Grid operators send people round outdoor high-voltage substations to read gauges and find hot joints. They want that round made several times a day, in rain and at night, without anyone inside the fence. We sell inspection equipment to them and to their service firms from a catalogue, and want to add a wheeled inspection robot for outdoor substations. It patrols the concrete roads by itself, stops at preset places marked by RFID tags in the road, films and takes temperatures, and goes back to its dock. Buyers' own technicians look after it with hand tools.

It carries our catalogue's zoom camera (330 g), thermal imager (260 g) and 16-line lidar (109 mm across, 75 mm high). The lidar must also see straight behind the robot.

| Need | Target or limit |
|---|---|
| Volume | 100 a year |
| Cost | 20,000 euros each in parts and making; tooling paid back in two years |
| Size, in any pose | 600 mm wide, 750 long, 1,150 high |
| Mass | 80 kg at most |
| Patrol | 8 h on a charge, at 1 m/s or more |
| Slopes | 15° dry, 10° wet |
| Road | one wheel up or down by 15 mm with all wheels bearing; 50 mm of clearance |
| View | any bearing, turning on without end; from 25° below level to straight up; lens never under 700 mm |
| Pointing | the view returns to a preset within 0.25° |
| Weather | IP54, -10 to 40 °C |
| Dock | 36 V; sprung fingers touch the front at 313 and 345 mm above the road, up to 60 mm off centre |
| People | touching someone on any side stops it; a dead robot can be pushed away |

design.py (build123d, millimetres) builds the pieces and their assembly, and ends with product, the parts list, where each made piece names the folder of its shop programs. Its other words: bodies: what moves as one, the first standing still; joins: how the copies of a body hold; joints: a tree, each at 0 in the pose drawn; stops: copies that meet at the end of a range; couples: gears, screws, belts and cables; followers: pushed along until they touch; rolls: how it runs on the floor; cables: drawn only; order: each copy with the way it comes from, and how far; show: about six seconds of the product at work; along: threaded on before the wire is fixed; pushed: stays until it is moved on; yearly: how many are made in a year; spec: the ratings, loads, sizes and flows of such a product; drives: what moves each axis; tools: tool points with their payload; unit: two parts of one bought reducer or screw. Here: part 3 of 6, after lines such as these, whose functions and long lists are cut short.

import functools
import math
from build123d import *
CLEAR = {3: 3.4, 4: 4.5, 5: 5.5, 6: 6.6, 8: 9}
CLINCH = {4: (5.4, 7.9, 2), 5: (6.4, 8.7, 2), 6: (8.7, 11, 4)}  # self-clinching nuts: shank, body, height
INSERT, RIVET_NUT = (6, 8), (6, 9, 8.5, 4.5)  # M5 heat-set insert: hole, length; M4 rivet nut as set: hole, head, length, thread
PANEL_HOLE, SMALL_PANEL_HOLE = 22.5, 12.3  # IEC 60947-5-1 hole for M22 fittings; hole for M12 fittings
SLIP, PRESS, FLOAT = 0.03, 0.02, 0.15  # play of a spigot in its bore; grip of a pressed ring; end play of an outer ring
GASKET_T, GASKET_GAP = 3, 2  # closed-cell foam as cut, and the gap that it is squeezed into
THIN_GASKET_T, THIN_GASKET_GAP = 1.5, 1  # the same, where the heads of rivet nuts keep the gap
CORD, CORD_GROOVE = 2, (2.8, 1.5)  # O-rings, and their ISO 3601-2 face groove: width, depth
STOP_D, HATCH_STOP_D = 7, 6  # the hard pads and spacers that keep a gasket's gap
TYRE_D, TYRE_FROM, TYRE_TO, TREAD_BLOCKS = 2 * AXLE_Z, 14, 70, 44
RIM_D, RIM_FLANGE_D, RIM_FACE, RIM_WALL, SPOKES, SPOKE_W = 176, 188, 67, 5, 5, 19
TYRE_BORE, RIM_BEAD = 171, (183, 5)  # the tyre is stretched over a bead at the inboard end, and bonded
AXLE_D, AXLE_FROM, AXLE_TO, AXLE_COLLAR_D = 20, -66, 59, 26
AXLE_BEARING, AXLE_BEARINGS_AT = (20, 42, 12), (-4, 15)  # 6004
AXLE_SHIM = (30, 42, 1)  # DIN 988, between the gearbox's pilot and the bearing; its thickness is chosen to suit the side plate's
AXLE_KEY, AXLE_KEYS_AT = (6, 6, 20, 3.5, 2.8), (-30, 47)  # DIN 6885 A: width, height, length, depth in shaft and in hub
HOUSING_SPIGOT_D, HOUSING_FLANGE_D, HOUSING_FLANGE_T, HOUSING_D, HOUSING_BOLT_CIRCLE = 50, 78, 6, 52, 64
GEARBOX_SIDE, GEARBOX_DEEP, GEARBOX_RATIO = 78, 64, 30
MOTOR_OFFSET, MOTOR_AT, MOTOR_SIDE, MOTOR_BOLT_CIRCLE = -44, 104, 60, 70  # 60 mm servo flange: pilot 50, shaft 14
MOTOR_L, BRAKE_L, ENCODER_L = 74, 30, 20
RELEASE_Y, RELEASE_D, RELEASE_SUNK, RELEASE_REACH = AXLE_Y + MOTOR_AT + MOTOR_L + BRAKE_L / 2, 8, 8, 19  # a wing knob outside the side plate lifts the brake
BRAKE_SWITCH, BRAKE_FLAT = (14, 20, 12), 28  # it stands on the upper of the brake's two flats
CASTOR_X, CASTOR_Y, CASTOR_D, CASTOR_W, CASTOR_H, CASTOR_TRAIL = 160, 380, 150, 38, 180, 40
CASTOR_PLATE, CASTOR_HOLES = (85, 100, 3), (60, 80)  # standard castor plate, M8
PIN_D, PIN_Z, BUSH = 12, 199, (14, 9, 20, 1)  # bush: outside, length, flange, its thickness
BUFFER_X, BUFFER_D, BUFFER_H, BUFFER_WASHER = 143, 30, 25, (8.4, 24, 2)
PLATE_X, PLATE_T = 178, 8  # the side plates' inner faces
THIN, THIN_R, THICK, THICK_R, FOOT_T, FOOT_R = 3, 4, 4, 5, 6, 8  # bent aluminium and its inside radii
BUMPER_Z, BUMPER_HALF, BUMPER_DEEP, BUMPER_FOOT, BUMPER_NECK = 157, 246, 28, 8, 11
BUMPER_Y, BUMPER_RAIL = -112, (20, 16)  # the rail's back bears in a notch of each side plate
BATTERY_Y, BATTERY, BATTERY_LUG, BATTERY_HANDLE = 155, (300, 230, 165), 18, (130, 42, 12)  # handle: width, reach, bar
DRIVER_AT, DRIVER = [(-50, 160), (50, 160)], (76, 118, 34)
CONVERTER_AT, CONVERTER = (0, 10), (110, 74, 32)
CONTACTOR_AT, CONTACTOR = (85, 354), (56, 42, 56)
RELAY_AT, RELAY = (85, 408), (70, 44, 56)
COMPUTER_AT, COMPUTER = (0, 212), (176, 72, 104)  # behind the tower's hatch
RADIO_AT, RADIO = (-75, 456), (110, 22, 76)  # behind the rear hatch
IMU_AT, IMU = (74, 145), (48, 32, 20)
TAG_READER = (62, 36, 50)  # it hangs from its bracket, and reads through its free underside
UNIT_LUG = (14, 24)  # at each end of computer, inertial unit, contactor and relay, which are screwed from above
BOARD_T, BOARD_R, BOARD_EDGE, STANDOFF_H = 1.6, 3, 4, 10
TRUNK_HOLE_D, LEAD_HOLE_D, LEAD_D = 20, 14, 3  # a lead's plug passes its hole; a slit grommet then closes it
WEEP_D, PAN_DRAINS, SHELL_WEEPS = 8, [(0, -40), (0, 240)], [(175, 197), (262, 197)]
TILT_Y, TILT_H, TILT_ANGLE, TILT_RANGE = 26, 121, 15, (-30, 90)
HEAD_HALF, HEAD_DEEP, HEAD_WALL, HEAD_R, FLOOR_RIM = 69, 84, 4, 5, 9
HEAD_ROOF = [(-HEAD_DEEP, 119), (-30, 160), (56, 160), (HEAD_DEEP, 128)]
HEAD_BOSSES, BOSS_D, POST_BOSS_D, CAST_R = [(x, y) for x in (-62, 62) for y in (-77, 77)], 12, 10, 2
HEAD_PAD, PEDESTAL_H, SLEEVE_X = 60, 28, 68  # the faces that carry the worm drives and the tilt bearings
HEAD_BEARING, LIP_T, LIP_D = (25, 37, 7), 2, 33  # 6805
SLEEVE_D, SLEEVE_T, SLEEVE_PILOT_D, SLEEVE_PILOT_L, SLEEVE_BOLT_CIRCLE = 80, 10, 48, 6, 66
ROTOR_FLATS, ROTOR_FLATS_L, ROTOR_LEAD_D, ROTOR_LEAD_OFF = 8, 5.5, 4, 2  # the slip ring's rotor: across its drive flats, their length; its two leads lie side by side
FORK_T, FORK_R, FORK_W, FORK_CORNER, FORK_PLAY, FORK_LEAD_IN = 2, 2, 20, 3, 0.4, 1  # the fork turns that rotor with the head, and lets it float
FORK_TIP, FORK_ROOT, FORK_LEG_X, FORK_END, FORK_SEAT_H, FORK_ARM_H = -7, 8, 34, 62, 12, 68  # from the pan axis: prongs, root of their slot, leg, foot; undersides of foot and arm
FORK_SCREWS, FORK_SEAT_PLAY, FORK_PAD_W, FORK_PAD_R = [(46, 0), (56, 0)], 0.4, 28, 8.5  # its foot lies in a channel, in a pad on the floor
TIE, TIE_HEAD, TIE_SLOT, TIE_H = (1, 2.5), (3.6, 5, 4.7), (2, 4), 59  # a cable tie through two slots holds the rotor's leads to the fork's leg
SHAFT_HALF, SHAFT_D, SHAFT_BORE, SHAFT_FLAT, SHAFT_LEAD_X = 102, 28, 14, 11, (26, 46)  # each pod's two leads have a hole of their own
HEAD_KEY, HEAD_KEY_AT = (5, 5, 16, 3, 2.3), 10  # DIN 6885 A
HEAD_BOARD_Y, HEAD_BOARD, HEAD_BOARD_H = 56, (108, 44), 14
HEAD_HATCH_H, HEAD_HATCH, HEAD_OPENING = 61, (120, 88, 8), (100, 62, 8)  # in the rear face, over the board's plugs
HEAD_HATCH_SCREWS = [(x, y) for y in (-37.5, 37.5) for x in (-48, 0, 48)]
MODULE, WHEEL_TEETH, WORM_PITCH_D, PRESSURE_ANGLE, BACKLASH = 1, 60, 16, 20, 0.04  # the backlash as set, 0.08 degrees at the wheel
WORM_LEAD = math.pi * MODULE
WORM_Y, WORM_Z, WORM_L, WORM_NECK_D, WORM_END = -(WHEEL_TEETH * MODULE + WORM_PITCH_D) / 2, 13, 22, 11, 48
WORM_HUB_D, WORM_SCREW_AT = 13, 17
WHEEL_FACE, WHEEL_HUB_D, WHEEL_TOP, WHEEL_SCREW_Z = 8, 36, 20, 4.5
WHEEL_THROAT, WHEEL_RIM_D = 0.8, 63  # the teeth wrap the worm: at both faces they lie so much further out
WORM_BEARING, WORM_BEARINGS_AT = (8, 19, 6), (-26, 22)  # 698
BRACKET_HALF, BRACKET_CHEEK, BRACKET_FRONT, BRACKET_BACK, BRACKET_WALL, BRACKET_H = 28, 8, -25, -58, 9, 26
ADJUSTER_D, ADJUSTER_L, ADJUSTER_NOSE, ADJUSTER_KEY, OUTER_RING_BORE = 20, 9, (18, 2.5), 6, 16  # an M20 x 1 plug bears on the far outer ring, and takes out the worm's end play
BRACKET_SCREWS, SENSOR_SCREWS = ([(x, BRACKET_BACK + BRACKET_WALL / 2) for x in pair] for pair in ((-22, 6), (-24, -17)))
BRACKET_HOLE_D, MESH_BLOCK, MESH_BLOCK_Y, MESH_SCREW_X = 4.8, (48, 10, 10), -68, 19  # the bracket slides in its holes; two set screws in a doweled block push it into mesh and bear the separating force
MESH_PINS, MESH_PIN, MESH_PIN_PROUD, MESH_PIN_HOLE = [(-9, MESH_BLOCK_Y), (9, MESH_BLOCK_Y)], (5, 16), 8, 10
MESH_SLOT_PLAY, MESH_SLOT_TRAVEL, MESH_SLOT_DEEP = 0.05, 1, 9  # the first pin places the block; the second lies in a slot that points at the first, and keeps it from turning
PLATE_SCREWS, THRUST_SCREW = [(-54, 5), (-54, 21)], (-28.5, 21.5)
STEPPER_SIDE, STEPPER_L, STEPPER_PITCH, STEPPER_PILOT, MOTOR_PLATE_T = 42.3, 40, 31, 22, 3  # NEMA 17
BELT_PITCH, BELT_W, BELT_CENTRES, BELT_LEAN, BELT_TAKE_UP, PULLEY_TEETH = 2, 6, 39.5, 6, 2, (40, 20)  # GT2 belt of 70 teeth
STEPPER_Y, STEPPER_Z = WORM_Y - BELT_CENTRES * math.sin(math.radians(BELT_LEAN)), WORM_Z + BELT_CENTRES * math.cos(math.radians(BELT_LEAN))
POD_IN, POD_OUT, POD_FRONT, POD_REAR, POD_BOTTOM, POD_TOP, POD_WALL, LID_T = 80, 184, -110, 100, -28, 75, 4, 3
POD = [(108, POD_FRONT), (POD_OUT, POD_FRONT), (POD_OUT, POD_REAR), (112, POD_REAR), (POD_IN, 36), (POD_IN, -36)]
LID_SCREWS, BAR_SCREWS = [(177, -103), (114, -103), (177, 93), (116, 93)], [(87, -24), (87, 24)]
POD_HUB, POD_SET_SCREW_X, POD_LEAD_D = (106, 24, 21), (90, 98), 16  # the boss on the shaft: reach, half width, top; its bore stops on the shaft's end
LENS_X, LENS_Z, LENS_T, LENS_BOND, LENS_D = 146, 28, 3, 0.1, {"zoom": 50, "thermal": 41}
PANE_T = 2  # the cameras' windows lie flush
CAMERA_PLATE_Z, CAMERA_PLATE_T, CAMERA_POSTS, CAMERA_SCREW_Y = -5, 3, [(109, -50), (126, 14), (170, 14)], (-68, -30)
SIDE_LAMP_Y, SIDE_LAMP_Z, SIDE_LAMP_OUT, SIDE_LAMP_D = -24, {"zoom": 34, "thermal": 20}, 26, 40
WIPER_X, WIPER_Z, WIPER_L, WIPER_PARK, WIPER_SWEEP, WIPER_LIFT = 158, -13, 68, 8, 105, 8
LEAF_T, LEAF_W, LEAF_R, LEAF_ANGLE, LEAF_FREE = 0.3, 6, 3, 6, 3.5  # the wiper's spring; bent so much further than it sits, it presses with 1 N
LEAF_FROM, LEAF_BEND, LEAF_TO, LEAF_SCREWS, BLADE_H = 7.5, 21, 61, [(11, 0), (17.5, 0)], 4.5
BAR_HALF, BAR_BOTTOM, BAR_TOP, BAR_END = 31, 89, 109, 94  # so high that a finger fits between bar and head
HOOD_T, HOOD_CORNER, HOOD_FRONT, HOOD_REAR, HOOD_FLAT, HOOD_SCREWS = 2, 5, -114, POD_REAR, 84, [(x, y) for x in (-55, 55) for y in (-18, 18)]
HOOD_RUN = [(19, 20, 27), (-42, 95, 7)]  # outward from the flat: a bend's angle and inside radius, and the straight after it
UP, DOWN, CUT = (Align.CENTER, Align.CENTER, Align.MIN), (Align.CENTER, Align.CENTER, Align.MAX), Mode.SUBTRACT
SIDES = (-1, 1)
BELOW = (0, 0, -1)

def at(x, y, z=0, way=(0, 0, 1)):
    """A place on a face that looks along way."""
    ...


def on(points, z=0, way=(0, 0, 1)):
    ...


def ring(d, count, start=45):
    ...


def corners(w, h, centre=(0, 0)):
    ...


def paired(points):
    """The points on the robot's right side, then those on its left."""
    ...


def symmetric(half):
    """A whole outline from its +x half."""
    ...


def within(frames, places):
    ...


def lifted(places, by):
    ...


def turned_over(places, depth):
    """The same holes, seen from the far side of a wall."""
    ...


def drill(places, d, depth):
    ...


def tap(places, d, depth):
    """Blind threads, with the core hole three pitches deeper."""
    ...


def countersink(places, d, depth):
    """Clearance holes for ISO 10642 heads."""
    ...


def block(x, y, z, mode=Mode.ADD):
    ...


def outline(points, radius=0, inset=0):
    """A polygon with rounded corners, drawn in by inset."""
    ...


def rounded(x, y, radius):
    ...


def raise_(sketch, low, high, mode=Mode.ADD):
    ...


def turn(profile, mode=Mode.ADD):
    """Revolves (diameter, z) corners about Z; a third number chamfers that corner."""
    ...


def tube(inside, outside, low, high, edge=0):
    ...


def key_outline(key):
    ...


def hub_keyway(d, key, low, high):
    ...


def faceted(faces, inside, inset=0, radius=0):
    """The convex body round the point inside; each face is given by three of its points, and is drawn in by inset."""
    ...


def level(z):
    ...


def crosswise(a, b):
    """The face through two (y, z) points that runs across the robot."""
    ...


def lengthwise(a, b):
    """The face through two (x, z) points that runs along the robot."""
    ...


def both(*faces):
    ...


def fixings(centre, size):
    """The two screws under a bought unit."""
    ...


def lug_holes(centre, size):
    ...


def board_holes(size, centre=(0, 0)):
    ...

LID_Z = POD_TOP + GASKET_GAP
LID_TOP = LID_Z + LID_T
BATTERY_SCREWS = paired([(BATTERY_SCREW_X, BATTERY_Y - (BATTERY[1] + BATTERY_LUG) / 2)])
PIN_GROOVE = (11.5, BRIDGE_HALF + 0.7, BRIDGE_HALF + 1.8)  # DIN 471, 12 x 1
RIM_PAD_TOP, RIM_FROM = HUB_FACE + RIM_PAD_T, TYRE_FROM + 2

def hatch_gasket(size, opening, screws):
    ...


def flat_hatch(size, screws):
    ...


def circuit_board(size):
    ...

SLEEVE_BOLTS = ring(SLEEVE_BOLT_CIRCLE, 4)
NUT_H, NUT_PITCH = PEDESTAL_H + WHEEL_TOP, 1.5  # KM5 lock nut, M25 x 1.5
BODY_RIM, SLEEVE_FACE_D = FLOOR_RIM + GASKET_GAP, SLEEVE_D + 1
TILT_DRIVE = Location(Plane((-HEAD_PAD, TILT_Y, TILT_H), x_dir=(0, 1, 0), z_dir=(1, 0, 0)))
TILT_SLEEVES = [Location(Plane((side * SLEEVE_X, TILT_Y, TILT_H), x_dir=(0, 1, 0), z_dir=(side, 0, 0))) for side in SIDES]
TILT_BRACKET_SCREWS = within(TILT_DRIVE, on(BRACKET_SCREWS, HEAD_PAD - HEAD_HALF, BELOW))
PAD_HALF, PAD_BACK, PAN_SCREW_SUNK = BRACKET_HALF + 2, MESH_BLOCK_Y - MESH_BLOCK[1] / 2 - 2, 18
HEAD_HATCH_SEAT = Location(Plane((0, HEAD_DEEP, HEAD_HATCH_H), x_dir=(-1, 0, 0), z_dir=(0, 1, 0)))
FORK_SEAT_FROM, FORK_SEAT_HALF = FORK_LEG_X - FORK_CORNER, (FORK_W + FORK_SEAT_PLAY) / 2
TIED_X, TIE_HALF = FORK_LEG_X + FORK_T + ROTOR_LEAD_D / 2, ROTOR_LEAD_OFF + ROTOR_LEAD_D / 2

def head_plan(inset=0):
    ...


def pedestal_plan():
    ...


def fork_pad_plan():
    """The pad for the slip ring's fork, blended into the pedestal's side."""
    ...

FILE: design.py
def make_head_floor():
    with BuildPart() as floor:
        raise_(head_plan(), 0, FLOOR_RIM)
        raise_(pedestal_plan(), FLOOR_RIM, PEDESTAL_H)
        raise_(fork_pad_plan(), FLOOR_RIM, HEAD_BOARD_H)
        raise_(rounded((FORK_SEAT_FROM, HEAD_HALF), (-FORK_SEAT_HALF, FORK_SEAT_HALF), FORK_CORNER), FORK_SEAT_H, HEAD_BOARD_H, CUT)
        chamfer(floor.edges().filter_by(Axis.Z).filter_by_position(Axis.X, FORK_END - 0.1, FORK_END + 0.1).sort_by(Axis.Y)[1:3], FORK_LEAD_IN)
        with Locations(*on(board_holes(HEAD_BOARD, (0, HEAD_BOARD_Y)), FLOOR_RIM)):
            Cylinder(3.5, HEAD_BOARD_H - FLOOR_RIM, align=UP)
        under = at(0, 0, 0, BELOW)
        drill([under], SLEEVE_PILOT_D, SLEEVE_PILOT_L + 0.5)
        drill([under], HEAD_BEARING[1] - PRESS, PEDESTAL_H - LIP_T)
        drill([under], LIP_D, PEDESTAL_H)
        tap(on(SLEEVE_BOLTS, 0, BELOW), 4, 10)
        drill(on(MESH_PINS, PEDESTAL_H), MESH_PIN[0], MESH_PIN_HOLE)
        with Locations(*on(MESH_PINS, PEDESTAL_H - MESH_PIN_HOLE)):
            Cone(0, MESH_PIN[0] / 2, 0.3 * MESH_PIN[0], align=DOWN, mode=CUT)
        drill(on(BRACKET_SCREWS, 0, BELOW), BRACKET_HOLE_D, PEDESTAL_H)
        drill(on(BRACKET_SCREWS, 0, BELOW), 8, PAN_SCREW_SUNK)
        countersink(on(HEAD_BOSSES, 0, BELOW), 4, FLOOR_RIM)
        tap(on(board_holes(HEAD_BOARD, (0, HEAD_BOARD_Y)), HEAD_BOARD_H) + on(FORK_SCREWS, FORK_SEAT_H), 3, 8)
    return floor.part


def make_slip_ring_fork():
    """Bent to a Z: its foot lies on z = 0, its leg stands beside the worm wheel, and its arm reaches over that to the rotor's flats."""
    rise, slot = FORK_ARM_H - FORK_SEAT_H - 2 * FORK_R - FORK_T, (ROTOR_FLATS + FORK_PLAY) / 2
    with BuildPart() as fork:
        with BuildSketch(Plane.XZ):
            with BuildLine():
                tips = []
                for skin in (0, FORK_T):
                    foot = Line((FORK_END, skin), (FORK_LEG_X + FORK_T + FORK_R, skin))
                    heel = JernArc(foot @ 1, foot % 1, FORK_R + FORK_T - skin, -90)
                    leg = Line(heel @ 1, heel @ 1 + (0, rise))
                    knee = JernArc(leg @ 1, leg % 1, FORK_R + skin, 90)
                    tips.append(Line(knee @ 1, (FORK_TIP, (knee @ 1).Y)) @ 1)
                Line(*tips)
                Line((FORK_END, 0), (FORK_END, FORK_T))
            make_face()
        extrude(amount=FORK_W / 2, both=True)
        ends = fork.edges().filter_by(Axis.Z).group_by(Axis.X)
        fillet(ends[0] + ends[-1], FORK_CORNER)
        raise_(rounded((2 * FORK_TIP, FORK_ROOT), (-slot, slot), FORK_T), FORK_T, FORK_ARM_H, CUT)
        chamfer(fork.edges().filter_by(Axis.Z).group_by(Axis.X)[0].sort_by(Axis.Y)[1:3], FORK_LEAD_IN)
        with BuildSketch(Plane.YZ.offset(FORK_LEG_X)):
            with Locations(*paired([(TIE_HALF + TIE_SLOT[0] / 2, TIE_H - FORK_SEAT_H)])):
                RectangleRounded(*TIE_SLOT, 0.5)
        extrude(amount=FORK_T, mode=CUT)
        drill(on(FORK_SCREWS, FORK_T), CLEAR[3], FORK_T)
    return fork.part


def boss_plan(points, d=BOSS_D):
    with BuildSketch() as bosses:
        with Locations(*points):
            Circle(d / 2)
    return bosses.sketch


def with_bosses(room, points):
    """The plan of a casting's room, less the screw bosses that are blended into its walls."""
    with BuildSketch() as plan:
        add(room)
        add(boss_plan(points), mode=CUT)
    with BuildSketch() as blended:
        add(plan.faces().sort_by(SortBy.AREA)[-1])
        offset(amount=-1.5)
        offset(amount=1.5)
    return blended.sketch


def make_head_gasket():
    with BuildPart() as gasket:
        raise_(head_plan(), 0, GASKET_T)
        raise_(with_bosses(head_plan(HEAD_WALL), HEAD_BOSSES), 0, GASKET_T, CUT)
        drill(on(HEAD_BOSSES, GASKET_T), STOP_D + 0.4, GASKET_T)
    return gasket.part


def head_outside(inset=0):
    ends = [(-HEAD_DEEP, 0), *HEAD_ROOF, (HEAD_DEEP, 0)]
    return faceted([*[crosswise(a, b) for a, b in zip(ends, ends[1:])], *both(lengthwise((HEAD_HALF, 0), (HEAD_HALF, 1))), level(-20)], (0, 0, 60), inset, HEAD_R - inset)


def head_room():
    inside, wall = head_outside(HEAD_WALL), HEAD_HALF - HEAD_WALL
    pad = Plane.YZ * rounded((TILT_Y - PAD_HALF, TILT_Y + PAD_HALF), (TILT_H + PAD_BACK, 300), 6)  # for a bearing sleeve and the tilt drive
    with BuildPart() as room:
        block((-wall, wall), (-HEAD_DEEP, HEAD_DEEP), (0, 200))
        for side in SIDES:
            extrude(Pos(side * HEAD_PAD) * pad, side * HEAD_HALF, dir=(1, 0, 0), mode=CUT)
        fillet([edge for edge in room.edges() if abs(edge.center().X) > wall - 0.1 and abs(edge.center().Y) < HEAD_DEEP - 1 and 0 < edge.center().Z < 199], CAST_R)
        add(inside, mode=Mode.INTERSECT)
        raise_(with_bosses(head_plan(HEAD_WALL - 0.1), HEAD_BOSSES), 0, 200, Mode.INTERSECT)
    return room.part

def make_head_body():
    outside, room = head_outside(), head_room()
    with BuildPart() as body:
        add(outside)
        add(room, mode=CUT)
        split(bisect_by=Plane.XY.offset(BODY_RIM))
        raise_(boss_plan(HEAD_BOSSES, STOP_D), FLOOR_RIM, BODY_RIM)
        drill(lifted(TILT_SLEEVES, SLEEVE_T), SLEEVE_FACE_D, SLEEVE_T)
        drill(TILT_SLEEVES, SLEEVE_PILOT_D, HEAD_HALF - HEAD_PAD)
        drill(within(TILT_SLEEVES, on(SLEEVE_BOLTS)), 4, HEAD_HALF - HEAD_PAD)
        drill(TILT_BRACKET_SCREWS, BRACKET_HOLE_D, HEAD_HALF - HEAD_PAD)
        drill(within(TILT_DRIVE, on(MESH_PINS)), MESH_PIN[0], HEAD_HALF - HEAD_PAD)
        with BuildSketch(HEAD_HATCH_SEAT):
            RectangleRounded(*HEAD_OPENING)
        extrude(amount=-HEAD_WALL, mode=CUT)
        drill(within(HEAD_HATCH_SEAT, on(HEAD_HATCH_SCREWS)), 3, HEAD_WALL)
        tap(on(HEAD_BOSSES, FLOOR_RIM, BELOW), 4, 13)
    return body.part


def make_head_hatch():
    return flat_hatch(HEAD_HATCH, HEAD_HATCH_SCREWS)


def make_head_hatch_gasket():
    return hatch_gasket(HEAD_HATCH, HEAD_OPENING, HEAD_HATCH_SCREWS)


def make_head_board():
    return circuit_board(HEAD_BOARD)


# Worm drive

WORM_TIP_D, WORM_ROOT_D = WORM_PITCH_D + 2 * MODULE, WORM_PITCH_D - 2.5 * MODULE
FLANK = math.tan(math.radians(PRESSURE_ANGLE))
WORM_GAP = WORM_LEAD / 2 + BACKLASH / 2 - 2.5 * MODULE * FLANK  # width of the thread's floor
WORM_SHOULDERS = (WORM_BEARINGS_AT[0] + WORM_BEARING[2], WORM_BEARINGS_AT[1])
WORM_SHAFT = [(0, WORM_BEARINGS_AT[0]), (WORM_BEARING[0], WORM_BEARINGS_AT[0], 0.5), (WORM_BEARING[0], WORM_SHOULDERS[0]), (WORM_NECK_D, WORM_SHOULDERS[0]), (WORM_NECK_D, -WORM_L / 2),
              (WORM_BEARING[0], -WORM_L / 2), (WORM_BEARING[0], WORM_END, 0.5), (0, WORM_END)]
WORM = [(WORM_BEARING[0] + 0.01, -WORM_L / 2, 0.3), (WORM_TIP_D, -WORM_L / 2, 2), (WORM_TIP_D, WORM_L / 2, 2), (WORM_HUB_D, WORM_L / 2), (WORM_HUB_D, WORM_SHOULDERS[1], 1), (WORM_BEARING[0] + 0.01, WORM_SHOULDERS[1], 0.3)]
WORM_FLAT, WORM_FLATS = 3.5, [(WORM_SCREW_AT - 3, WORM_SCREW_AT + 3), (WORM_END - 9, WORM_END + 3)]  # for the set screws of worm and pulley
WORM_SCREW = at(WORM_HUB_D / 2, 0, WORM_SCREW_AT, (1, 0, 0))
BRACKET_END = WORM_BEARINGS_AT[0] - ADJUSTER_L
ADJUSTER_THREAD_L, ADJUSTER_TAP_L, ADJUSTER_RECESS = ADJUSTER_L - ADJUSTER_NOSE[1], ADJUSTER_L - 0.5, 1.5
ADJUSTER = [(ADJUSTER_KEY, 0), (ADJUSTER_D, 0, 0.6), (ADJUSTER_D, ADJUSTER_THREAD_L, 0.6), (ADJUSTER_NOSE[0], ADJUSTER_THREAD_L), (ADJUSTER_NOSE[0], ADJUSTER_L), (OUTER_RING_BORE, ADJUSTER_L),
            (OUTER_RING_BORE, ADJUSTER_L - ADJUSTER_RECESS), (ADJUSTER_KEY, ADJUSTER_L - ADJUSTER_RECESS)]
TEETH_TO = WORM_Z + WHEEL_FACE / 2
WHEEL_BOSS = [(HEAD_BEARING[0] + 0.02, -LIP_T, 0.4), (28.6, -LIP_T), (28.6, 0.5), (WHEEL_HUB_D, 0.5, 0.5), (WHEEL_HUB_D, WHEEL_TOP, 0.5), (HEAD_BEARING[0] + 0.02, WHEEL_TOP, 0.4)]
WHEEL_SCREW = at(-WHEEL_HUB_D / 2, 0, WHEEL_SCREW_Z, (-1, 0, 0))  # takes up the key's play
WORM_AXIS = Location(Plane((0, WORM_Y, WORM_Z), x_dir=(0, 1, 0), z_dir=(1, 0, 0)))
MOTOR_FACE = Location(Plane((BRACKET_HALF, 0, 0), x_dir=(0, 1, 0), z_dir=(1, 0, 0)))
STEPPER_SCREWS = corners(STEPPER_PITCH, STEPPER_PITCH, (STEPPER_Y, STEPPER_Z))


def make_worm_shaft():
    with BuildPart() as shaft:
        turn(WORM_SHAFT)
        for span in WORM_FLATS:
            block((WORM_FLAT, WORM_NECK_D), (-WORM_NECK_D, WORM_NECK_D), span, CUT)
    return shaft.part


def ground_worm():
    """Right-handed, one start; the middle of a gap lies on +x at z = 0."""
    root, out = WORM_ROOT_D / 2, WORM_TIP_D / 2 + 0.3
    mouth = WORM_GAP / 2 + (out - root) * FLANK
    gap = Plane.XZ * outline([(root, -WORM_GAP / 2), (out, -mouth), (out, mouth), (root, WORM_GAP / 2)])
    groove = sweep(gap, Helix(WORM_LEAD, WORM_LEAD, root), is_frenet=True)
    with BuildPart() as worm:
        turn(WORM)
        for k in range(-4, 4):
            add(Pos(0, 0, k * WORM_LEAD) * groove, mode=CUT)
        drill([WORM_SCREW], 3, WORM_HUB_D / 2)
    return worm.part


def wheel_teeth(out):
    """Involute teeth, one of them on +x, which lie further from the axis by out."""
    pitch, pressure = MODULE * WHEEL_TEETH / 2, math.radians(PRESSURE_ANGLE)
    radii = (pitch - 1.25 * MODULE + out, pitch + out / 2, min(pitch + MODULE + out, WHEEL_RIM_D / 2))

    def point(tooth, r, side):
        roll = math.acos(pitch * math.cos(pressure) / r)
        half = (WORM_LEAD - BACKLASH + 4 * out * FLANK) / (4 * pitch) + math.tan(pressure) - pressure - math.tan(roll) + roll
        angle = 2 * math.pi * tooth / WHEEL_TEETH + side * half
        return r * math.cos(angle), r * math.sin(angle)

    with BuildSketch() as teeth:
        with BuildLine():
            for k in range(WHEEL_TEETH):
                ThreePointArc(*[point(k, r, -1) for r in radii])
                Line(point(k, radii[2], -1), point(k, radii[2], 1))
                ThreePointArc(*[point(k, r, 1) for r in radii[::-1]])
                Line(point(k, radii[0], 1), point(k + 1, radii[0], -1))
        make_face()
    return teeth.sketch


def throated_wheel():
    """It touches its worm along a line: 210 MPa at the rated 4 N m, with one tooth bearing."""
    twist = math.degrees(WHEEL_FACE / WORM_PITCH_D / (WHEEL_TEETH / 2))
    sections = [Location((0, 0, WORM_Z + side * WHEEL_FACE / 2), (0, 0, side * twist / 2)) * wheel_teeth(abs(side) * WHEEL_THROAT) for side in (-1, 0, 1)]
    with BuildPart() as wheel:
        loft(sections)
        drill([at(0, 0, WHEEL_TOP)], WHEEL_HUB_D - 4, WHEEL_TOP)
        turn(WHEEL_BOSS)
        hub_keyway(HEAD_BEARING[0], HEAD_KEY, -LIP_T, WHEEL_TOP)
        drill([WHEEL_SCREW], 4, WHEEL_HUB_D / 2)
    return wheel.part


def bracket_plan():
    inner, wall = BRACKET_HALF - BRACKET_CHEEK, BRACKET_BACK + BRACKET_WALL
    with BuildSketch() as plan:
        add(rounded((BRACKET_END, BRACKET_HALF), (BRACKET_BACK, BRACKET_FRONT), 1))
        add(rounded((-inner, inner), (wall, 0), 4.5), mode=CUT)
        Circle(WHEEL_RIM_D / 2 + 1.5, mode=CUT)
    return plan.sketch


def make_worm_bracket():
    with BuildPart() as bracket:
        raise_(bracket_plan(), 0, BRACKET_H)
        drill([WORM_AXIS * Pos(0, 0, BRACKET_HALF)], WORM_BEARING[1], BRACKET_HALF - BRACKET_END)
        drill(turned_over([WORM_AXIS], -BRACKET_END), ADJUSTER_D, ADJUSTER_TAP_L)
        tap(on(BRACKET_SCREWS, 0, BELOW), 4, 12)
        tap(within(MOTOR_FACE, on(PLATE_SCREWS)), 3, 7)
        drill(within(MOTOR_FACE, on([THRUST_SCREW])), 3, BRACKET_CHEEK)
        tap(on(SENSOR_SCREWS, BRACKET_H), 3, 7)
    return bracket.part


def make_worm_adjuster():
    """It is screwed in until the worm has no end play, and locked with threadlocker."""
    with BuildPart() as adjuster:
        turn([(0 if d == ADJUSTER_KEY else d, *rest) for d, *rest in ADJUSTER])
        raise_(hexagon(ADJUSTER_KEY), 0, ADJUSTER_L, CUT)
    return adjuster.part


def make_mesh_block():
    (_, deep, high), ((hole_x, _), (slot_x, _)) = MESH_BLOCK, MESH_PINS
    with BuildPart() as abutment:
        Box(*MESH_BLOCK, align=UP)
        drill([at(hole_x, 0, high)], MESH_PIN[0], high)
        with BuildSketch():
            with Locations((slot_x, 0)):
                SlotCenterToCenter(MESH_SLOT_TRAVEL, MESH_PIN[0] + MESH_SLOT_PLAY)
        extrude(amount=MESH_SLOT_DEEP, mode=CUT)
        drill([at(side * MESH_SCREW_X, -deep / 2, high / 2, (0, -1, 0)) for side in SIDES], 3, deep)
    return abutment.part


def make_motor_plate():
    half = STEPPER_SIDE / 2 - 0.5
    with BuildPart() as plate:
        raise_(outline([(BRACKET_BACK - 1, 0.5), (BRACKET_FRONT, 0.5), (STEPPER_Y + half, STEPPER_Z - half), (STEPPER_Y + half, STEPPER_Z + half), (STEPPER_Y - half, STEPPER_Z + half), (STEPPER_Y - half, STEPPER_Z - half)], 3), 0, MOTOR_PLATE_T)
        drill(on([(WORM_Y, WORM_Z)], MOTOR_PLATE_T), 16, MOTOR_PLATE_T)
        with BuildSketch():  # the stepper slides in these to tighten its belt
            for points, width in (([(STEPPER_Y, STEPPER_Z)], STEPPER_PILOT + 0.6), (STEPPER_SCREWS, CLEAR[3])):
                with Locations(*points):
                    SlotCenterToCenter(BELT_TAKE_UP, width, rotation=90)
        extrude(amount=MOTOR_PLATE_T, mode=CUT)
        drill(on(PLATE_SCREWS, MOTOR_PLATE_T), CLEAR[3], MOTOR_PLATE_T)
        countersink(on([THRUST_SCREW], MOTOR_PLATE_T), 3, MOTOR_PLATE_T)
    return plate.part


# Pods: the zoom camera is in the robot's left one, the thermal imager in its right one


def pod_plan(inset=0):
    return outline(POD, 3, inset)


def pod_room_plan():
    return with_bosses(outline(POD, 0, POD_WALL), LID_SCREWS + BAR_SCREWS)


def pod_outside():
    with BuildPart() as outside:
        raise_(pod_plan(), POD_BOTTOM, POD_TOP)
        fillet(outside.edges().group_by(Axis.Z)[0], 2)
    return outside.part


def pod_room():
    reach, half, top = POD_HUB
    with BuildPart() as feet:
        raise_(rounded((POD_IN - 10, reach), (-half, half), 3), POD_BOTTOM, top)
        raise_(boss_plan(CAMERA_POSTS, POST_BOSS_D), POD_BOTTOM, CAMERA_PLATE_Z)
        block((0, 2 * POD_OUT), (2 * POD_FRONT, 2 * POD_REAR), (POD_BOTTOM, POD_BOTTOM + POD_WALL))
        fillet(feet.edges(Select.NEW), CAST_R)
    with BuildPart() as room:
        raise_(pod_room_plan(), POD_BOTTOM + POD_WALL, LID_Z + 2)
        chamfer(room.edges().group_by(Axis.Z)[0], 1)
        add(feet.part, mode=CUT)
    return room.part


LENS_SEAT = at(LENS_X, POD_FRONT, LENS_Z, (0, -1, 0))
WIPER_SEAT = Location(Plane((WIPER_X, POD_FRONT, WIPER_Z), x_dir=(1, 0, 0), z_dir=(0, -1, 0)))


def pod(camera):
    outside, room = pod_outside(), pod_room()
    with BuildPart() as shell:
        add(outside)
        add(room, mode=CUT)
        raise_(boss_plan(LID_SCREWS + BAR_SCREWS, STOP_D), POD_TOP, LID_Z)
        drill([at(POD_IN, 0, 0, (-1, 0, 0))], HEAD_BEARING[0] + 0.02, SHAFT_HALF - POD_IN)
        drill([at(POD_IN, 0, 0, (-1, 0, 0))], POD_LEAD_D, POD_HUB[0] - POD_IN)
        drill(on([(x, 0) for x in POD_SET_SCREW_X], POD_HUB[2]), 5, POD_HUB[2])
        drill([LENS_SEAT], LENS_D[camera] + 2 * LENS_BOND, PANE_T)
        drill([LENS_SEAT], LENS_D[camera] - 6, POD_WALL)
        drill([at(POD_OUT, SIDE_LAMP_Y, SIDE_LAMP_Z[camera], (1, 0, 0))], SMALL_PANEL_HOLE, POD_WALL)
        tap(on(LID_SCREWS + BAR_SCREWS, LID_Z), 4, 11)
        tap(on(CAMERA_POSTS, CAMERA_PLATE_Z), 4, 10)
    return shell.part


def make_zoom_pod():
    shell = pod("zoom")
    with BuildPart() as zoom:
        add(shell)
        drill([WIPER_SEAT], 8.3, POD_WALL)
    return zoom.part


def make_thermal_pod():
    shell = pod("thermal")
    with BuildPart() as thermal:
        mirror(shell, Plane.YZ)
    return thermal.part


def make_pod_gasket():
    with BuildPart() as gasket:
        raise_(pod_plan(), 0, GASKET_T)
        raise_(pod_room_plan(), 0, GASKET_T, CUT)
        drill(on(LID_SCREWS + BAR_SCREWS, GASKET_T), STOP_D + 0.4, GASKET_T)
    return gasket.part


def make_pod_lid():
    with BuildPart() as lid:
        raise_(pod_plan(), 0, LID_T)
        drill(on(LID_SCREWS + BAR_SCREWS, LID_T), CLEAR[4], LID_T)
    return lid.part


CAMERA_SCREWS = [(LENS_X, y) for y in CAMERA_SCREW_Y]


def make_camera_plate():
    with BuildPart() as plate:
        raise_(outline([(122, -84), (172, -84), (177, 21), (119, 21), (117, -28), (102, -40), (102, -58)], 4), 0, CAMERA_PLATE_T)
        drill(on(CAMERA_POSTS + CAMERA_SCREWS, CAMERA_PLATE_T), CLEAR[4], CAMERA_PLATE_T)
    return plate.part


BAR_BOLTS = [(side * x, y) for side in SIDES for x, y in BAR_SCREWS]
BAR_POCKET = (44, 22, 15)  # lightens the bar from above: half length, half width, depth


def make_crossbar():
    length, width, depth = BAR_POCKET
    with BuildPart() as bar:
        raise_(rounded((-BAR_END, BAR_END), (-BAR_HALF, BAR_HALF), 3), LID_TOP, BAR_TOP)
        block((0.5 - POD_IN, POD_IN - 0.5), (-2 * BAR_HALF, 2 * BAR_HALF), (LID_TOP - 1, BAR_BOTTOM), CUT)  # leaves a leg on each pod's lid
        raise_(rounded((-length, length), (-width, width), 8), BAR_TOP - depth, BAR_TOP, CUT)
        countersink(on(BAR_BOLTS, BAR_TOP), 4, BAR_TOP - LID_TOP)
        tap(on(HOOD_SCREWS, BAR_TOP), 4, 11)
    return bar.part


def hood_section():
    """The whole hood from the front: flat over the crossbar, then an arch over each pod."""
    with BuildSketch() as section:
        with BuildLine():
            ends = []
            for skin in (0, HOOD_T):
                line = Line((0, skin), (HOOD_FLAT, skin))
                for angle, radius, run in HOOD_RUN:
                    bend = JernArc(line @ 1, line % 1, radius + (HOOD_T - skin if angle > 0 else skin), angle)
                    line = Line(bend @ 1, bend @ 1 + (bend % 1) * run)
                ends.append(line @ 1)
            Line(*ends)
            Line((0, 0), (0, HOOD_T))
        make_face()
        mirror(about=Plane.YZ)
    return section.sketch


def make_sun_hood():
    with BuildPart() as hood:
        extrude(Plane.XZ.offset(-HOOD_FRONT) * hood_section(), HOOD_REAR - HOOD_FRONT, dir=(0, 1, 0))
        fillet([edge for edge in hood.edges() if abs(edge.length - HOOD_T) < 0.01 and abs(edge.center().X) > HOOD_FLAT], HOOD_CORNER)
        drill(on(HOOD_SCREWS, HOOD_T), CLEAR[4], HOOD_T)
    return hood.part


WIPER_ARM_T, WIPER_SHAFT, WIPER_SHAFT_FLAT, BLADE_FROM = 7, 4, 1.5, 16
WIPER_SCREW = at(-WIPER_SHAFT_FLAT - 5, 0, 3, (-1, 0, 0))


def make_wiper_arm():
    with BuildPart() as arm:
        with BuildSketch() as plan:
            Circle(7)
            with Locations((WIPER_L / 2, 0)):
                SlotOverall(WIPER_L, 6)
            fillet(plan.vertices().filter_by_position(Axis.X, 1, 7), 3.5)
        extrude(amount=WIPER_ARM_T)
        drill([at(0, 0, 0, BELOW)], WIPER_SHAFT, WIPER_ARM_T)
        drill(lifted([WIPER_SCREW], 0.5), 3, 7)
        drill(on(LEAF_SCREWS, 0, BELOW), 3, WIPER_ARM_T)
    return arm.part


def make_wiper_spring():
    """A cranked leaf: its root lies on z = 0 against the arm, and its far end carries the blade."""
    angle = math.radians(LEAF_ANGLE)
    run = (WIPER_LIFT - BLADE_H - LEAF_T - (2 * LEAF_R + LEAF_T) * (1 - math.cos(angle))) / math.sin(angle)
    with BuildPart() as leaf:
        with BuildSketch(Plane.XZ):
            with BuildLine():
                ends = []
                for skin in (0, LEAF_T):
                    root = Line((LEAF_FROM, skin), (LEAF_BEND, skin))
                    out = JernArc(root @ 1, root % 1, LEAF_R + LEAF_T - skin, LEAF_ANGLE)
                    slope = Line(out @ 1, out @ 1 + (out % 1) * run)
                    back = JernArc(slope @ 1, slope % 1, LEAF_R + skin, -LEAF_ANGLE)
                    ends.append(Line(back @ 1, (LEAF_TO, (back @ 1).Y)) @ 1)
                Line(*ends)
                Line((LEAF_FROM, 0), (LEAF_FROM, LEAF_T))
            make_face()
        extrude(amount=LEAF_W / 2, both=True)
        drill(on(LEAF_SCREWS, LEAF_T), CLEAR[3], LEAF_T)
    return leaf.part


# Standard parts

HEADS = {"ISO4762": {3: (5.5, 3), 4: (7, 4), 5: (8.5, 5), 6: (10, 6), 8: (13, 8)}, "ISO7380": {3: (5.7, 1.65), 4: (7.6, 2.2), 5: (9.5, 2.75), 6: (10.5, 3.3)}}
RING_NUTS = {8: (1, 12, 4), 12: (1.5, 18, 4), 16: (1.5, 22, 3), 22: (1.5, 30, 4), 25: (NUT_PITCH, 38, 7)}  # pitch, outside, height


def hexagon(across):
    with BuildSketch() as shape:
        RegularPolygon(across / 2, 6, major_radius=False)
    return shape.sketch


def turned(profile):
    with BuildPart() as piece:
        turn(profile)
    return piece.part


def disc(d, low, high, mode=Mode.ADD):
    with Locations((0, 0, low)):
        Cylinder(d / 2, high - low, align=UP, mode=mode)


@functools.cache
def screw(name):
    standard, size = name.split()
    d, length = (int(n) for n in size[1:].split("x"))
    wide, high = HEADS.get(standard, {}).get(d, (d, 0))
    head = {"ISO4762": [(d, 0), (wide, 0), (wide, high, 0.1 * d)], "ISO7380": [(d, 0), (wide, 0), (wide, 0.15 * high), (0.85 * wide, 0.55 * high), (0.6 * wide, high)],
            "ISO10642": [(d, -0.62 * d), (2.24 * d, 0)], "ISO4026": [(d, 0)]}[standard]
    with BuildPart() as piece:
        turn([(0, -length), (d, -length, 0.12 * d), *head, (0, high)])
        raise_(hexagon({"ISO4762": 0.8, "ISO4026": 0.5}.get(standard, 0.62) * d), high - 0.4 * d, high, CUT)
    return piece.part


def lock_nut():
    with BuildPart() as nut:
        raise_(hexagon(13), 0, 6.8)
        disc(12, 6.8, 9.2)
        disc(8, 0, 9.2, CUT)
    return nut.part


def ring_nut(d):
    _, outside, high = RING_NUTS[d]
    with BuildPart() as nut:
        turn(tube(d, outside, 0, high))
        with PolarLocations(outside / 2, 4):
            Box((outside - d) / 3, outside / 8, high, align=UP, mode=CUT)
    return nut.part


def clinch_nut(d):
    shank, body, high = CLINCH[d]
    return turned([(d, -0.9), (shank, -0.9), (shank, 0), (body, 0), (body, high), (d, high)])


def rivet_nut():
    hole, head, length, threaded = RIVET_NUT
    return turned([(4.7, THIN_GASKET_GAP), (head, THIN_GASKET_GAP), (head, 0), (hole, 0), (hole, -length, 0.4), (4, -length), (4, threaded - length), (4.7, threaded - length)])


def insert():
    return turned(tube(5, INSERT[0], -INSERT[1], 0))


def washer(size):
    bore, outside, t = size
    return turned(tube(bore, outside, 0, t))


def dowel(d, length):
    return turned([(0, 0), (d, 0, 0.1 * d), (d, length, 0.1 * d), (0, length)])


def o_ring(bore):
    with BuildPart() as rubber:
        Torus((bore + CORD) / 2, CORD / 2)
    return rubber.part


def standoff():
    with BuildPart() as post:
        raise_(hexagon(5.5), 0, STANDOFF_H)
        disc(3, -6, 0)
        disc(3, STANDOFF_H - 7, STANDOFF_H, CUT)
    return post.part


def inner_ring(size):
    bore, outside, width = size
    return turned(tube(bore, bore + 0.32 * (outside - bore), 0, width))


def outer_ring(size):
    bore, outside, width = size
    shield, ring_ = bore + 0.32 * (outside - bore) + 0.2, outside - 0.3 * (outside - bore)
    return turned([(shield, 0.3), (ring_, 0.3), (ring_, 0), (outside, 0), (outside, width), (ring_, width), (ring_, width - 0.3), (shield, width - 0.3)])


def lip_seal(size):
    """The closed side lies on z = 0."""
    d, outside, w = size
    return turned([(d + 3, 0), (outside, 0, 0.4), (outside, w, 0.4), (outside - 3, w), (outside - 3, 2), (d + 4.4, 2), (d + 4.4, w - 0.4), (d + 3, w - 0.4), (d, w - 2), (d + 3, 2)])


def parallel_key(key):
    with BuildPart() as piece:
        raise_(key_outline(key), 0, key[1])
    return piece.part


def flanged_bush():
    outside, length, flange, t = BUSH
    return turned([(PIN_D, t - length), (outside, t - length, 0.3), (outside, 0), (flange, 0), (flange, t), (PIN_D, t)])


def circlip():
    bore = PIN_GROOVE[0]
    with BuildPart() as clip:
        disc(bore + 3.6, 0, 1)
        block((-5, 5), (-bore / 2 - 3, -bore / 3), (0, 1))
        disc(bore, 0, 1, CUT)
        block((-1.6, 1.6), (-bore, 0), (0, 1), CUT)
        drill(on([(side * 3.3, -bore / 2 - 1.3) for side in SIDES], 1), 1.7, 1)
    return clip.part


def grommet(hole, panel, leads=((LEAD_D, 0, 0),)):
    """It grips each of its leads, which are (diameter, x, y)."""
    flange, barb = hole + 3, hole + 1
    with BuildPart() as rubber:
        turn([(0, 1.5), (flange, 1.5, 0.5), (flange, 0), (hole, 0), (hole, -panel), (barb, -panel), (hole - 1, -panel - 1.5), (0, -panel - 1.5)])
        for d, x, y in leads:
            drill([at(x, y, 1.5)], d, panel + 3)
    return rubber.part


def drain_valve():
    """A grommet with a duckbill, which lets water out and keeps spray out."""
    with BuildPart() as valve:
        add(grommet(WEEP_D, THIN, []))
        extrude(Plane.XZ * outline(symmetric([(2.4, -THIN), (0.5, -THIN - 8)])), 2.4, both=True)
        drill([at(0, 0, 1.5)], 3, THIN + 3)
    return valve.part


def cable_bush(hole):
    return turned([(hole - 3, -5.5), (hole, -5.5, 0.5), (hole, 0), (hole + 3, 0), (hole + 3, 1), (hole - 3, 1)])


def hatch_spacer():
    return turned(tube(3.2, HATCH_STOP_D, 0, GASKET_GAP))


def rubber_buffer():
    return turned([(0, -BUFFER_H), (BUFFER_D, -BUFFER_H, 1), (BUFFER_D, 0), (8, 0), (8, 20, 1), (0, 20)])


# Bought units of the running gear

GEARBOX_FACE, GEARBOX_SLEEVE_D, GEARBOX_WHEEL, PINION_D, COUPLING = -PLATE_T, 32, (66, -37, -27), 12, (24, 4, 34)
GEARBOX_PILOT = AXLE_BEARINGS_AT[0] - AXLE_SHIM[2]
MOTOR_PILOT, MOTOR_SHAFT, MOTOR_FLANGE_T, ROTOR = (50, 3), (14, 30), 8, (32, -66, -12)
MOTOR_SEAT = Location(Plane((MOTOR_AT, 0, MOTOR_OFFSET), x_dir=(0, 0, -1), z_dir=(-1, 0, 0)))
MOTOR_BOLTS = ring(MOTOR_BOLT_CIRCLE, 4)
PLUG_D, PLUG_L = 10, 8  # the keyed sockets of the bought units
MOTOR_PLUGS = {"power": 14 - MOTOR_L, "brake": -MOTOR_L - BRAKE_L / 2, "encoder": -MOTOR_L - BRAKE_L - ENCODER_L / 2}
RELEASE_SEAT = at(1 - MOTOR_SIDE / 2, 0, MOTOR_PLUGS["brake"], (-1, 0, 0))


def tyre():
    bead, lip = RIM_FROM + RIM_BEAD[1], RIM_FACE - RIM_WALL
    with BuildPart() as rubber:
        turn([(TYRE_BORE, bead), (RIM_BEAD[0], bead), (RIM_BEAD[0], RIM_FROM), (RIM_D + 14, TYRE_FROM), (TYRE_D - 10, TYRE_FROM, 3), (TYRE_D, TYRE_FROM + 8), (TYRE_D, TYRE_TO - 8), (TYRE_D - 10, TYRE_TO, 3),
              (RIM_FLANGE_D + 8, TYRE_TO), (RIM_FLANGE_D + 1, RIM_FACE), (RIM_FLANGE_D + 1, lip), (TYRE_BORE, lip)])
        middle = (TYRE_FROM + TYRE_TO) / 2
        for side in SIDES:
            turn(tube(TYRE_D - 6, TYRE_D + 2, middle + side * 7 - 1.2, middle + side * 7 + 1.2), CUT)
        with PolarLocations(TYRE_D / 2, TREAD_BLOCKS):
            with Locations((0, 0, TYRE_FROM), (0, 0, TYRE_TO)):
                Box(16, 4, 34, mode=CUT)
    return rubber.part


def sockets(places, d=PLUG_D):
    with Locations(*lifted(places, -1)):
        Cylinder(d / 2, PLUG_L + 1, align=UP)


def motor_socket(name):
    return at(MOTOR_SIDE / 2 - 1, 0, MOTOR_PLUGS[name], (1, 0, 0))


def gearbox_case():
    half, back = GEARBOX_SIDE / 2, GEARBOX_FACE - GEARBOX_DEEP
    with BuildPart() as case:
        raise_(rounded((-half, half), (-half, half), 8), back, GEARBOX_FACE)
        disc(AXLE_BEARING[1] - 0.1, GEARBOX_FACE, GEARBOX_PILOT)
        with Locations(MOTOR_SEAT):
            Cylinder(MOTOR_SIDE / 2 - 3, MOTOR_AT - half + 1, align=UP)
            Box(MOTOR_SIDE, MOTOR_SIDE, 12, align=UP)
        disc(GEARBOX_SLEEVE_D + 0.2, back + 1.8, GEARBOX_PILOT, CUT)
        disc(GEARBOX_WHEEL[0] + 2, MOTOR_OFFSET - PINION_D / 2 - 1, GEARBOX_WHEEL[2] + 0.2, CUT)
        mouth = turned_over([MOTOR_SEAT], 0)
        drill(mouth, *MOTOR_PILOT)
        drill(mouth, COUPLING[0] + 0.2, COUPLING[2] + 0.2)
        drill(mouth, PINION_D + 0.2, MOTOR_AT - GEARBOX_SLEEVE_D / 2)
        drill(within(mouth, on(MOTOR_BOLTS)), 5, 12)
        drill(on(ring(HOUSING_BOLT_CIRCLE, 4), GEARBOX_FACE), 6, 14)
    return case.part


def gearbox_output():
    back = GEARBOX_FACE - GEARBOX_DEEP + 2
    with BuildPart() as sleeve:
        disc(GEARBOX_SLEEVE_D, back, GEARBOX_FACE)
        disc(*GEARBOX_WHEEL)
        disc(AXLE_D, back, GEARBOX_FACE, CUT)
        hub_keyway(AXLE_D, AXLE_KEY, back, GEARBOX_FACE)
    return sleeve.part


def motor_key(mode):
    block((0, MOTOR_SHAFT[0] / 2 + 2), (-2.5, 2.5), (COUPLING[1], MOTOR_SHAFT[1]), mode)


def gearbox_input():
    with BuildPart() as pinion:
        disc(*COUPLING)
        disc(PINION_D, COUPLING[2], MOTOR_AT - GEARBOX_SLEEVE_D / 2 - 1)
        disc(MOTOR_SHAFT[0], 0, MOTOR_SHAFT[1], CUT)
        motor_key(CUT)
    return pinion.part


def motor_stator():
    half = MOTOR_SIDE / 2
    with BuildPart() as stator:
        with BuildSketch():
            RegularPolygon(half - 0.5, 8, major_radius=False, rotation=22.5)
        extrude(amount=-MOTOR_L)
        raise_(rounded((-half, half), (-half, half), 3), -MOTOR_FLANGE_T, 0)
        disc(MOTOR_PILOT[0] - SLIP, 0, MOTOR_PILOT[1] - 0.2)
        sockets([motor_socket("power")])
        disc(MOTOR_SHAFT[0] + 0.1, -MOTOR_L, MOTOR_PILOT[1], CUT)
        disc(ROTOR[0] + 1, ROTOR[1] - 0.2, ROTOR[2] + 0.2, CUT)
        drill(on(MOTOR_BOLTS), CLEAR[5], MOTOR_FLANGE_T)
    return stator.part


def motor_rotor():
    with BuildPart() as rotor:
        disc(MOTOR_SHAFT[0], MOTOR_PLUGS["encoder"], MOTOR_SHAFT[1])
        disc(*ROTOR)
        motor_key(Mode.ADD)
    return rotor.part


def motor_tail(name, length):
    middle = MOTOR_PLUGS[name]
    with BuildPart() as tail:
        disc(MOTOR_SIDE - 2, middle - length / 2, middle + length / 2)
        sockets([motor_socket(name)])
        disc(MOTOR_SHAFT[0] + 0.1, max(middle - length / 2, MOTOR_PLUGS["encoder"] - 1), middle + length / 2, CUT)
        if name == "brake":
            drill([RELEASE_SEAT], RELEASE_D + 0.1, RELEASE_SUNK + 0.05)
            for side in SIDES:
                block((-BRAKE_FLAT, BRAKE_FLAT), (side * BRAKE_FLAT, side * MOTOR_SIDE), (middle - length / 2, middle + length / 2), CUT)
    return tail.part

def brake_release():
    """A quarter turn of its cam lifts the brake's armature, and stays past centre."""
    with BuildPart() as knob:
        turn([(0, -RELEASE_SUNK), (RELEASE_D, -RELEASE_SUNK, 0.5), (RELEASE_D, RELEASE_REACH), (14, RELEASE_REACH), (14, RELEASE_REACH + 12, 1), (0, RELEASE_REACH + 12)])
        raise_(rounded((-16, 16), (-2.5, 2.5), 2), RELEASE_REACH + 1, RELEASE_REACH + 14)
    return knob.part


BRAKE_SWITCH_SOCKET = at(BRAKE_SWITCH[0] / 2, 0, BRAKE_SWITCH[2] / 2, (1, 0, 0))


def brake_switch():
    """It feels the armature, and is closed only while the brake holds."""
    with BuildPart() as switch:
        Box(*BRAKE_SWITCH, align=UP)
        sockets([BRAKE_SWITCH_SOCKET], 8)
    return switch.part


CASTOR_AXLE = Location((0, CASTOR_TRAIL, CASTOR_D / 2 - CASTOR_H), (0, 90, 0))
CASTOR_CROWN, CASTOR_RACE_D, CASTOR_HUB, CASTOR_BOLT, CASTOR_RIM_D = -14, 64, 44, 10, 118
CASTOR_WEB_CIRCLE, CASTOR_WEB_HOLE_D = 66, 18


def castor_plate():
    w, d, t = CASTOR_PLATE
    under = CASTOR_CROWN - t - 0.2
    with BuildPart() as plate:
        raise_(rounded((-w / 2, w / 2), (-d / 2, d / 2), 7), -t, 0)
        turn([(0, -t), (CASTOR_RACE_D - 16, -t), (CASTOR_RACE_D - 5, -8.5), (12, -8.5), (12, under), (18, under), (12, under - 3), (0, under - 3)])
        drill(on(corners(*CASTOR_HOLES)), CLEAR[8], t)
    return plate.part


def castor_fork():
    t = CASTOR_PLATE[2]
    with BuildPart() as fork:
        with BuildSketch(Plane.XZ):
            with Locations((0, CASTOR_CROWN - CASTOR_H)):
                RectangleRounded(CASTOR_HUB + 2 * t, 2 * CASTOR_H, 2.5 * t)
                RectangleRounded(CASTOR_HUB, 2 * (CASTOR_H - t), 1.5 * t, mode=CUT)
        extrude(amount=CASTOR_D, both=True)
        y, z = CASTOR_TRAIL, CASTOR_D / 2 - CASTOR_H
        extrude(Plane.YZ * outline([(-CASTOR_RACE_D / 2, 0), (-CASTOR_RACE_D / 2, -28), (y - 12, z - 16), (y + 16, z - 16), (y + 16, z + 20), (CASTOR_RACE_D / 2, -28), (CASTOR_RACE_D / 2, 0)], 8), CASTOR_D, both=True, mode=Mode.INTERSECT)
        turn([(0, CASTOR_CROWN), (CASTOR_RACE_D, CASTOR_CROWN), (CASTOR_RACE_D - 5, -8.55), (0, -8.55)])
        disc(12.2, CASTOR_CROWN - t, 0, CUT)
        with Locations(CASTOR_AXLE):
            Cylinder(CASTOR_BOLT / 2, CASTOR_HUB + 2 * t)
        for side in SIDES:
            extrude(CASTOR_AXLE * Pos(0, 0, side * (CASTOR_HUB / 2 + t)) * hexagon(16), side * 6.5)
    return fork.part


def castor_rim():
    half = [(CASTOR_BOLT + 0.2, CASTOR_HUB / 2 - 0.2), (24, CASTOR_HUB / 2 - 0.2), (28, 9), (CASTOR_RIM_D - 22, 9), (CASTOR_RIM_D - 16, CASTOR_W / 2), (CASTOR_RIM_D, CASTOR_W / 2), (CASTOR_RIM_D, 6), (CASTOR_RIM_D + 8, 6)]
    with BuildPart() as rim:
        turn(half + [(d, -z) for d, z in half[::-1]])
        drill(on(ring(CASTOR_WEB_CIRCLE, 6), CASTOR_W / 2), CASTOR_WEB_HOLE_D, CASTOR_W)
    return rim.part


def castor_tyre():
    with BuildPart() as rubber:
        turn(tube(CASTOR_RIM_D, CASTOR_D, -CASTOR_W / 2, CASTOR_W / 2))
        fillet(rubber.edges().filter_by(GeomType.CIRCLE).group_by(SortBy.RADIUS)[-1], 8)
        disc(CASTOR_RIM_D + 8, -6, 6, CUT)
    return rubber.part


def safety_edge(half):
    """A round bulb on a neck and a foot."""
    h = BUMPER_RAIL[1]
    with BuildPart() as edge:
        with Locations(at(0, h / 2 - BUMPER_DEEP, 0, (1, 0, 0))):
            Cylinder(h / 2, 2 * half)
        fillet(edge.edges().filter_by(GeomType.CIRCLE), 2)
        block((2 - half, half - 2), (h / 2 - BUMPER_DEEP, 0), (-BUMPER_NECK / 2, BUMPER_NECK / 2))
        block((-half, half), (-BUMPER_FOOT, 0), (-h / 2, h / 2))
    return edge.part


# Bought electrics; each unit's sockets are (face, across, up), or ("+z", x, y) on its top

UNITS = {  # size, cooling grooves, sockets
    "Battery": (BATTERY, 0, {"drives": ("+y", 75, 132), "converter": ("+y", -46, 48), "charge": ("+y", -42, 102), "data": ("+y", 25, 120), "switch": ("+y", 130, 132)}),
    "Servo driver": (DRIVER, 4, {"power": ("+z", 0, 40), "bus": ("+z", 0, 15), "encoder": ("+z", 0, -10), "brake": ("+z", 0, -27), "motor": ("+z", 0, -44)}),
    "Converter": (CONVERTER, 8, {"in": ("+y", -6, 16), "out": ("+y", 6, 16)}),
    "Contactor": (CONTACTOR, 0, {"in": ("+z", -10, 0), "coil": ("+z", 14, 0), "right": ("-y", -13, 46), "left": ("-y", 13, 30)}),
    "Safety relay": (RELAY, 0, {"supply": ("+z", -24, 10), "stop": ("+z", -8, 10), "rear edge": ("+z", 8, 10), "coil": ("+z", 24, 10), "drives": ("+z", -24, -10), "edge": ("+z", 8, -10)}),
    "Computer": (COMPUTER, 6, {"supply": ("-x", 22, 50), "net": ("+x", 22, 50), **{name: ("+z", x, 0) for name, x in (("dome", -76), ("thermal", -62), ("zoom", -48), ("lidar", 48), ("inertial", 76))},
                               **{(name, side): ("+z", side * x, -24) for name, x in (("sonar", 48), ("status", 62), ("lamp", 76)) for side in SIDES}}),
    "Radio": (RADIO, 0, {"net": ("+z", 45, 0), "aerial": ("+z", -35, 0)}),
    "Inertial unit": (IMU, 0, {"data": ("+z", 0, -2)}),
    "Tag reader": (TAG_READER, 0, {"data": ("+x", 6, 36)}),
}
UNIT_THREAD, LUGGED = 9, ("Computer", "Inertial unit", "Contactor", "Safety relay")


def unit_socket(name, socket):
    (w, d, h), _, places = UNITS[name]
    face, u, v = places[socket]
    side = 1 if face[0] == "+" else -1
    return {"x": at(side * w / 2, u, v, (side, 0, 0)), "y": at(u, side * d / 2, v, (0, side, 0)), "z": at(u, v, h)}[face[1]]


def boxed_unit(name):
    (w, d, h), grooves, places = UNITS[name]
    with BuildPart() as unit:
        raise_(rounded((-w / 2, w / 2), (-d / 2, d / 2), 4), 0, h)
        if grooves:
            with Locations((0, 0, h)):
                with GridLocations(min(w / (grooves + 0.5), 14), 0, grooves, 1):
                    Box(3, d, 10, mode=CUT)
        sockets([unit_socket(name, socket) for socket in places])
        if name == "Battery":
            block((-0.35 * w, 0.35 * w), (-d / 2 - BATTERY_LUG, d / 2 + BATTERY_LUG), (0, THIN))
            drill(on([(x, y - BATTERY_Y) for x, y in BATTERY_SCREWS], THIN), CLEAR[6], THIN)
            wide, reach, bar = BATTERY_HANDLE
            with BuildSketch(Pos(0, -d / 2, h / 2)):
                RectangleRounded(wide, 2 * reach, 1.5 * bar)
                offset(amount=-bar, mode=CUT)
            extrude(amount=bar / 2, both=True)
        elif name in LUGGED:
            raise_(rounded((-w / 2 - UNIT_LUG[0], w / 2 + UNIT_LUG[0]), (-UNIT_LUG[1] / 2, UNIT_LUG[1] / 2), 3), 0, THIN)
            drill(on(lug_holes((0, 0), (w, d)), THIN), CLEAR[4], THIN)
        else:
            drill(on(fixings((0, 0), (w, d)), 0, BELOW), 4, UNIT_THREAD)
    return unit.part
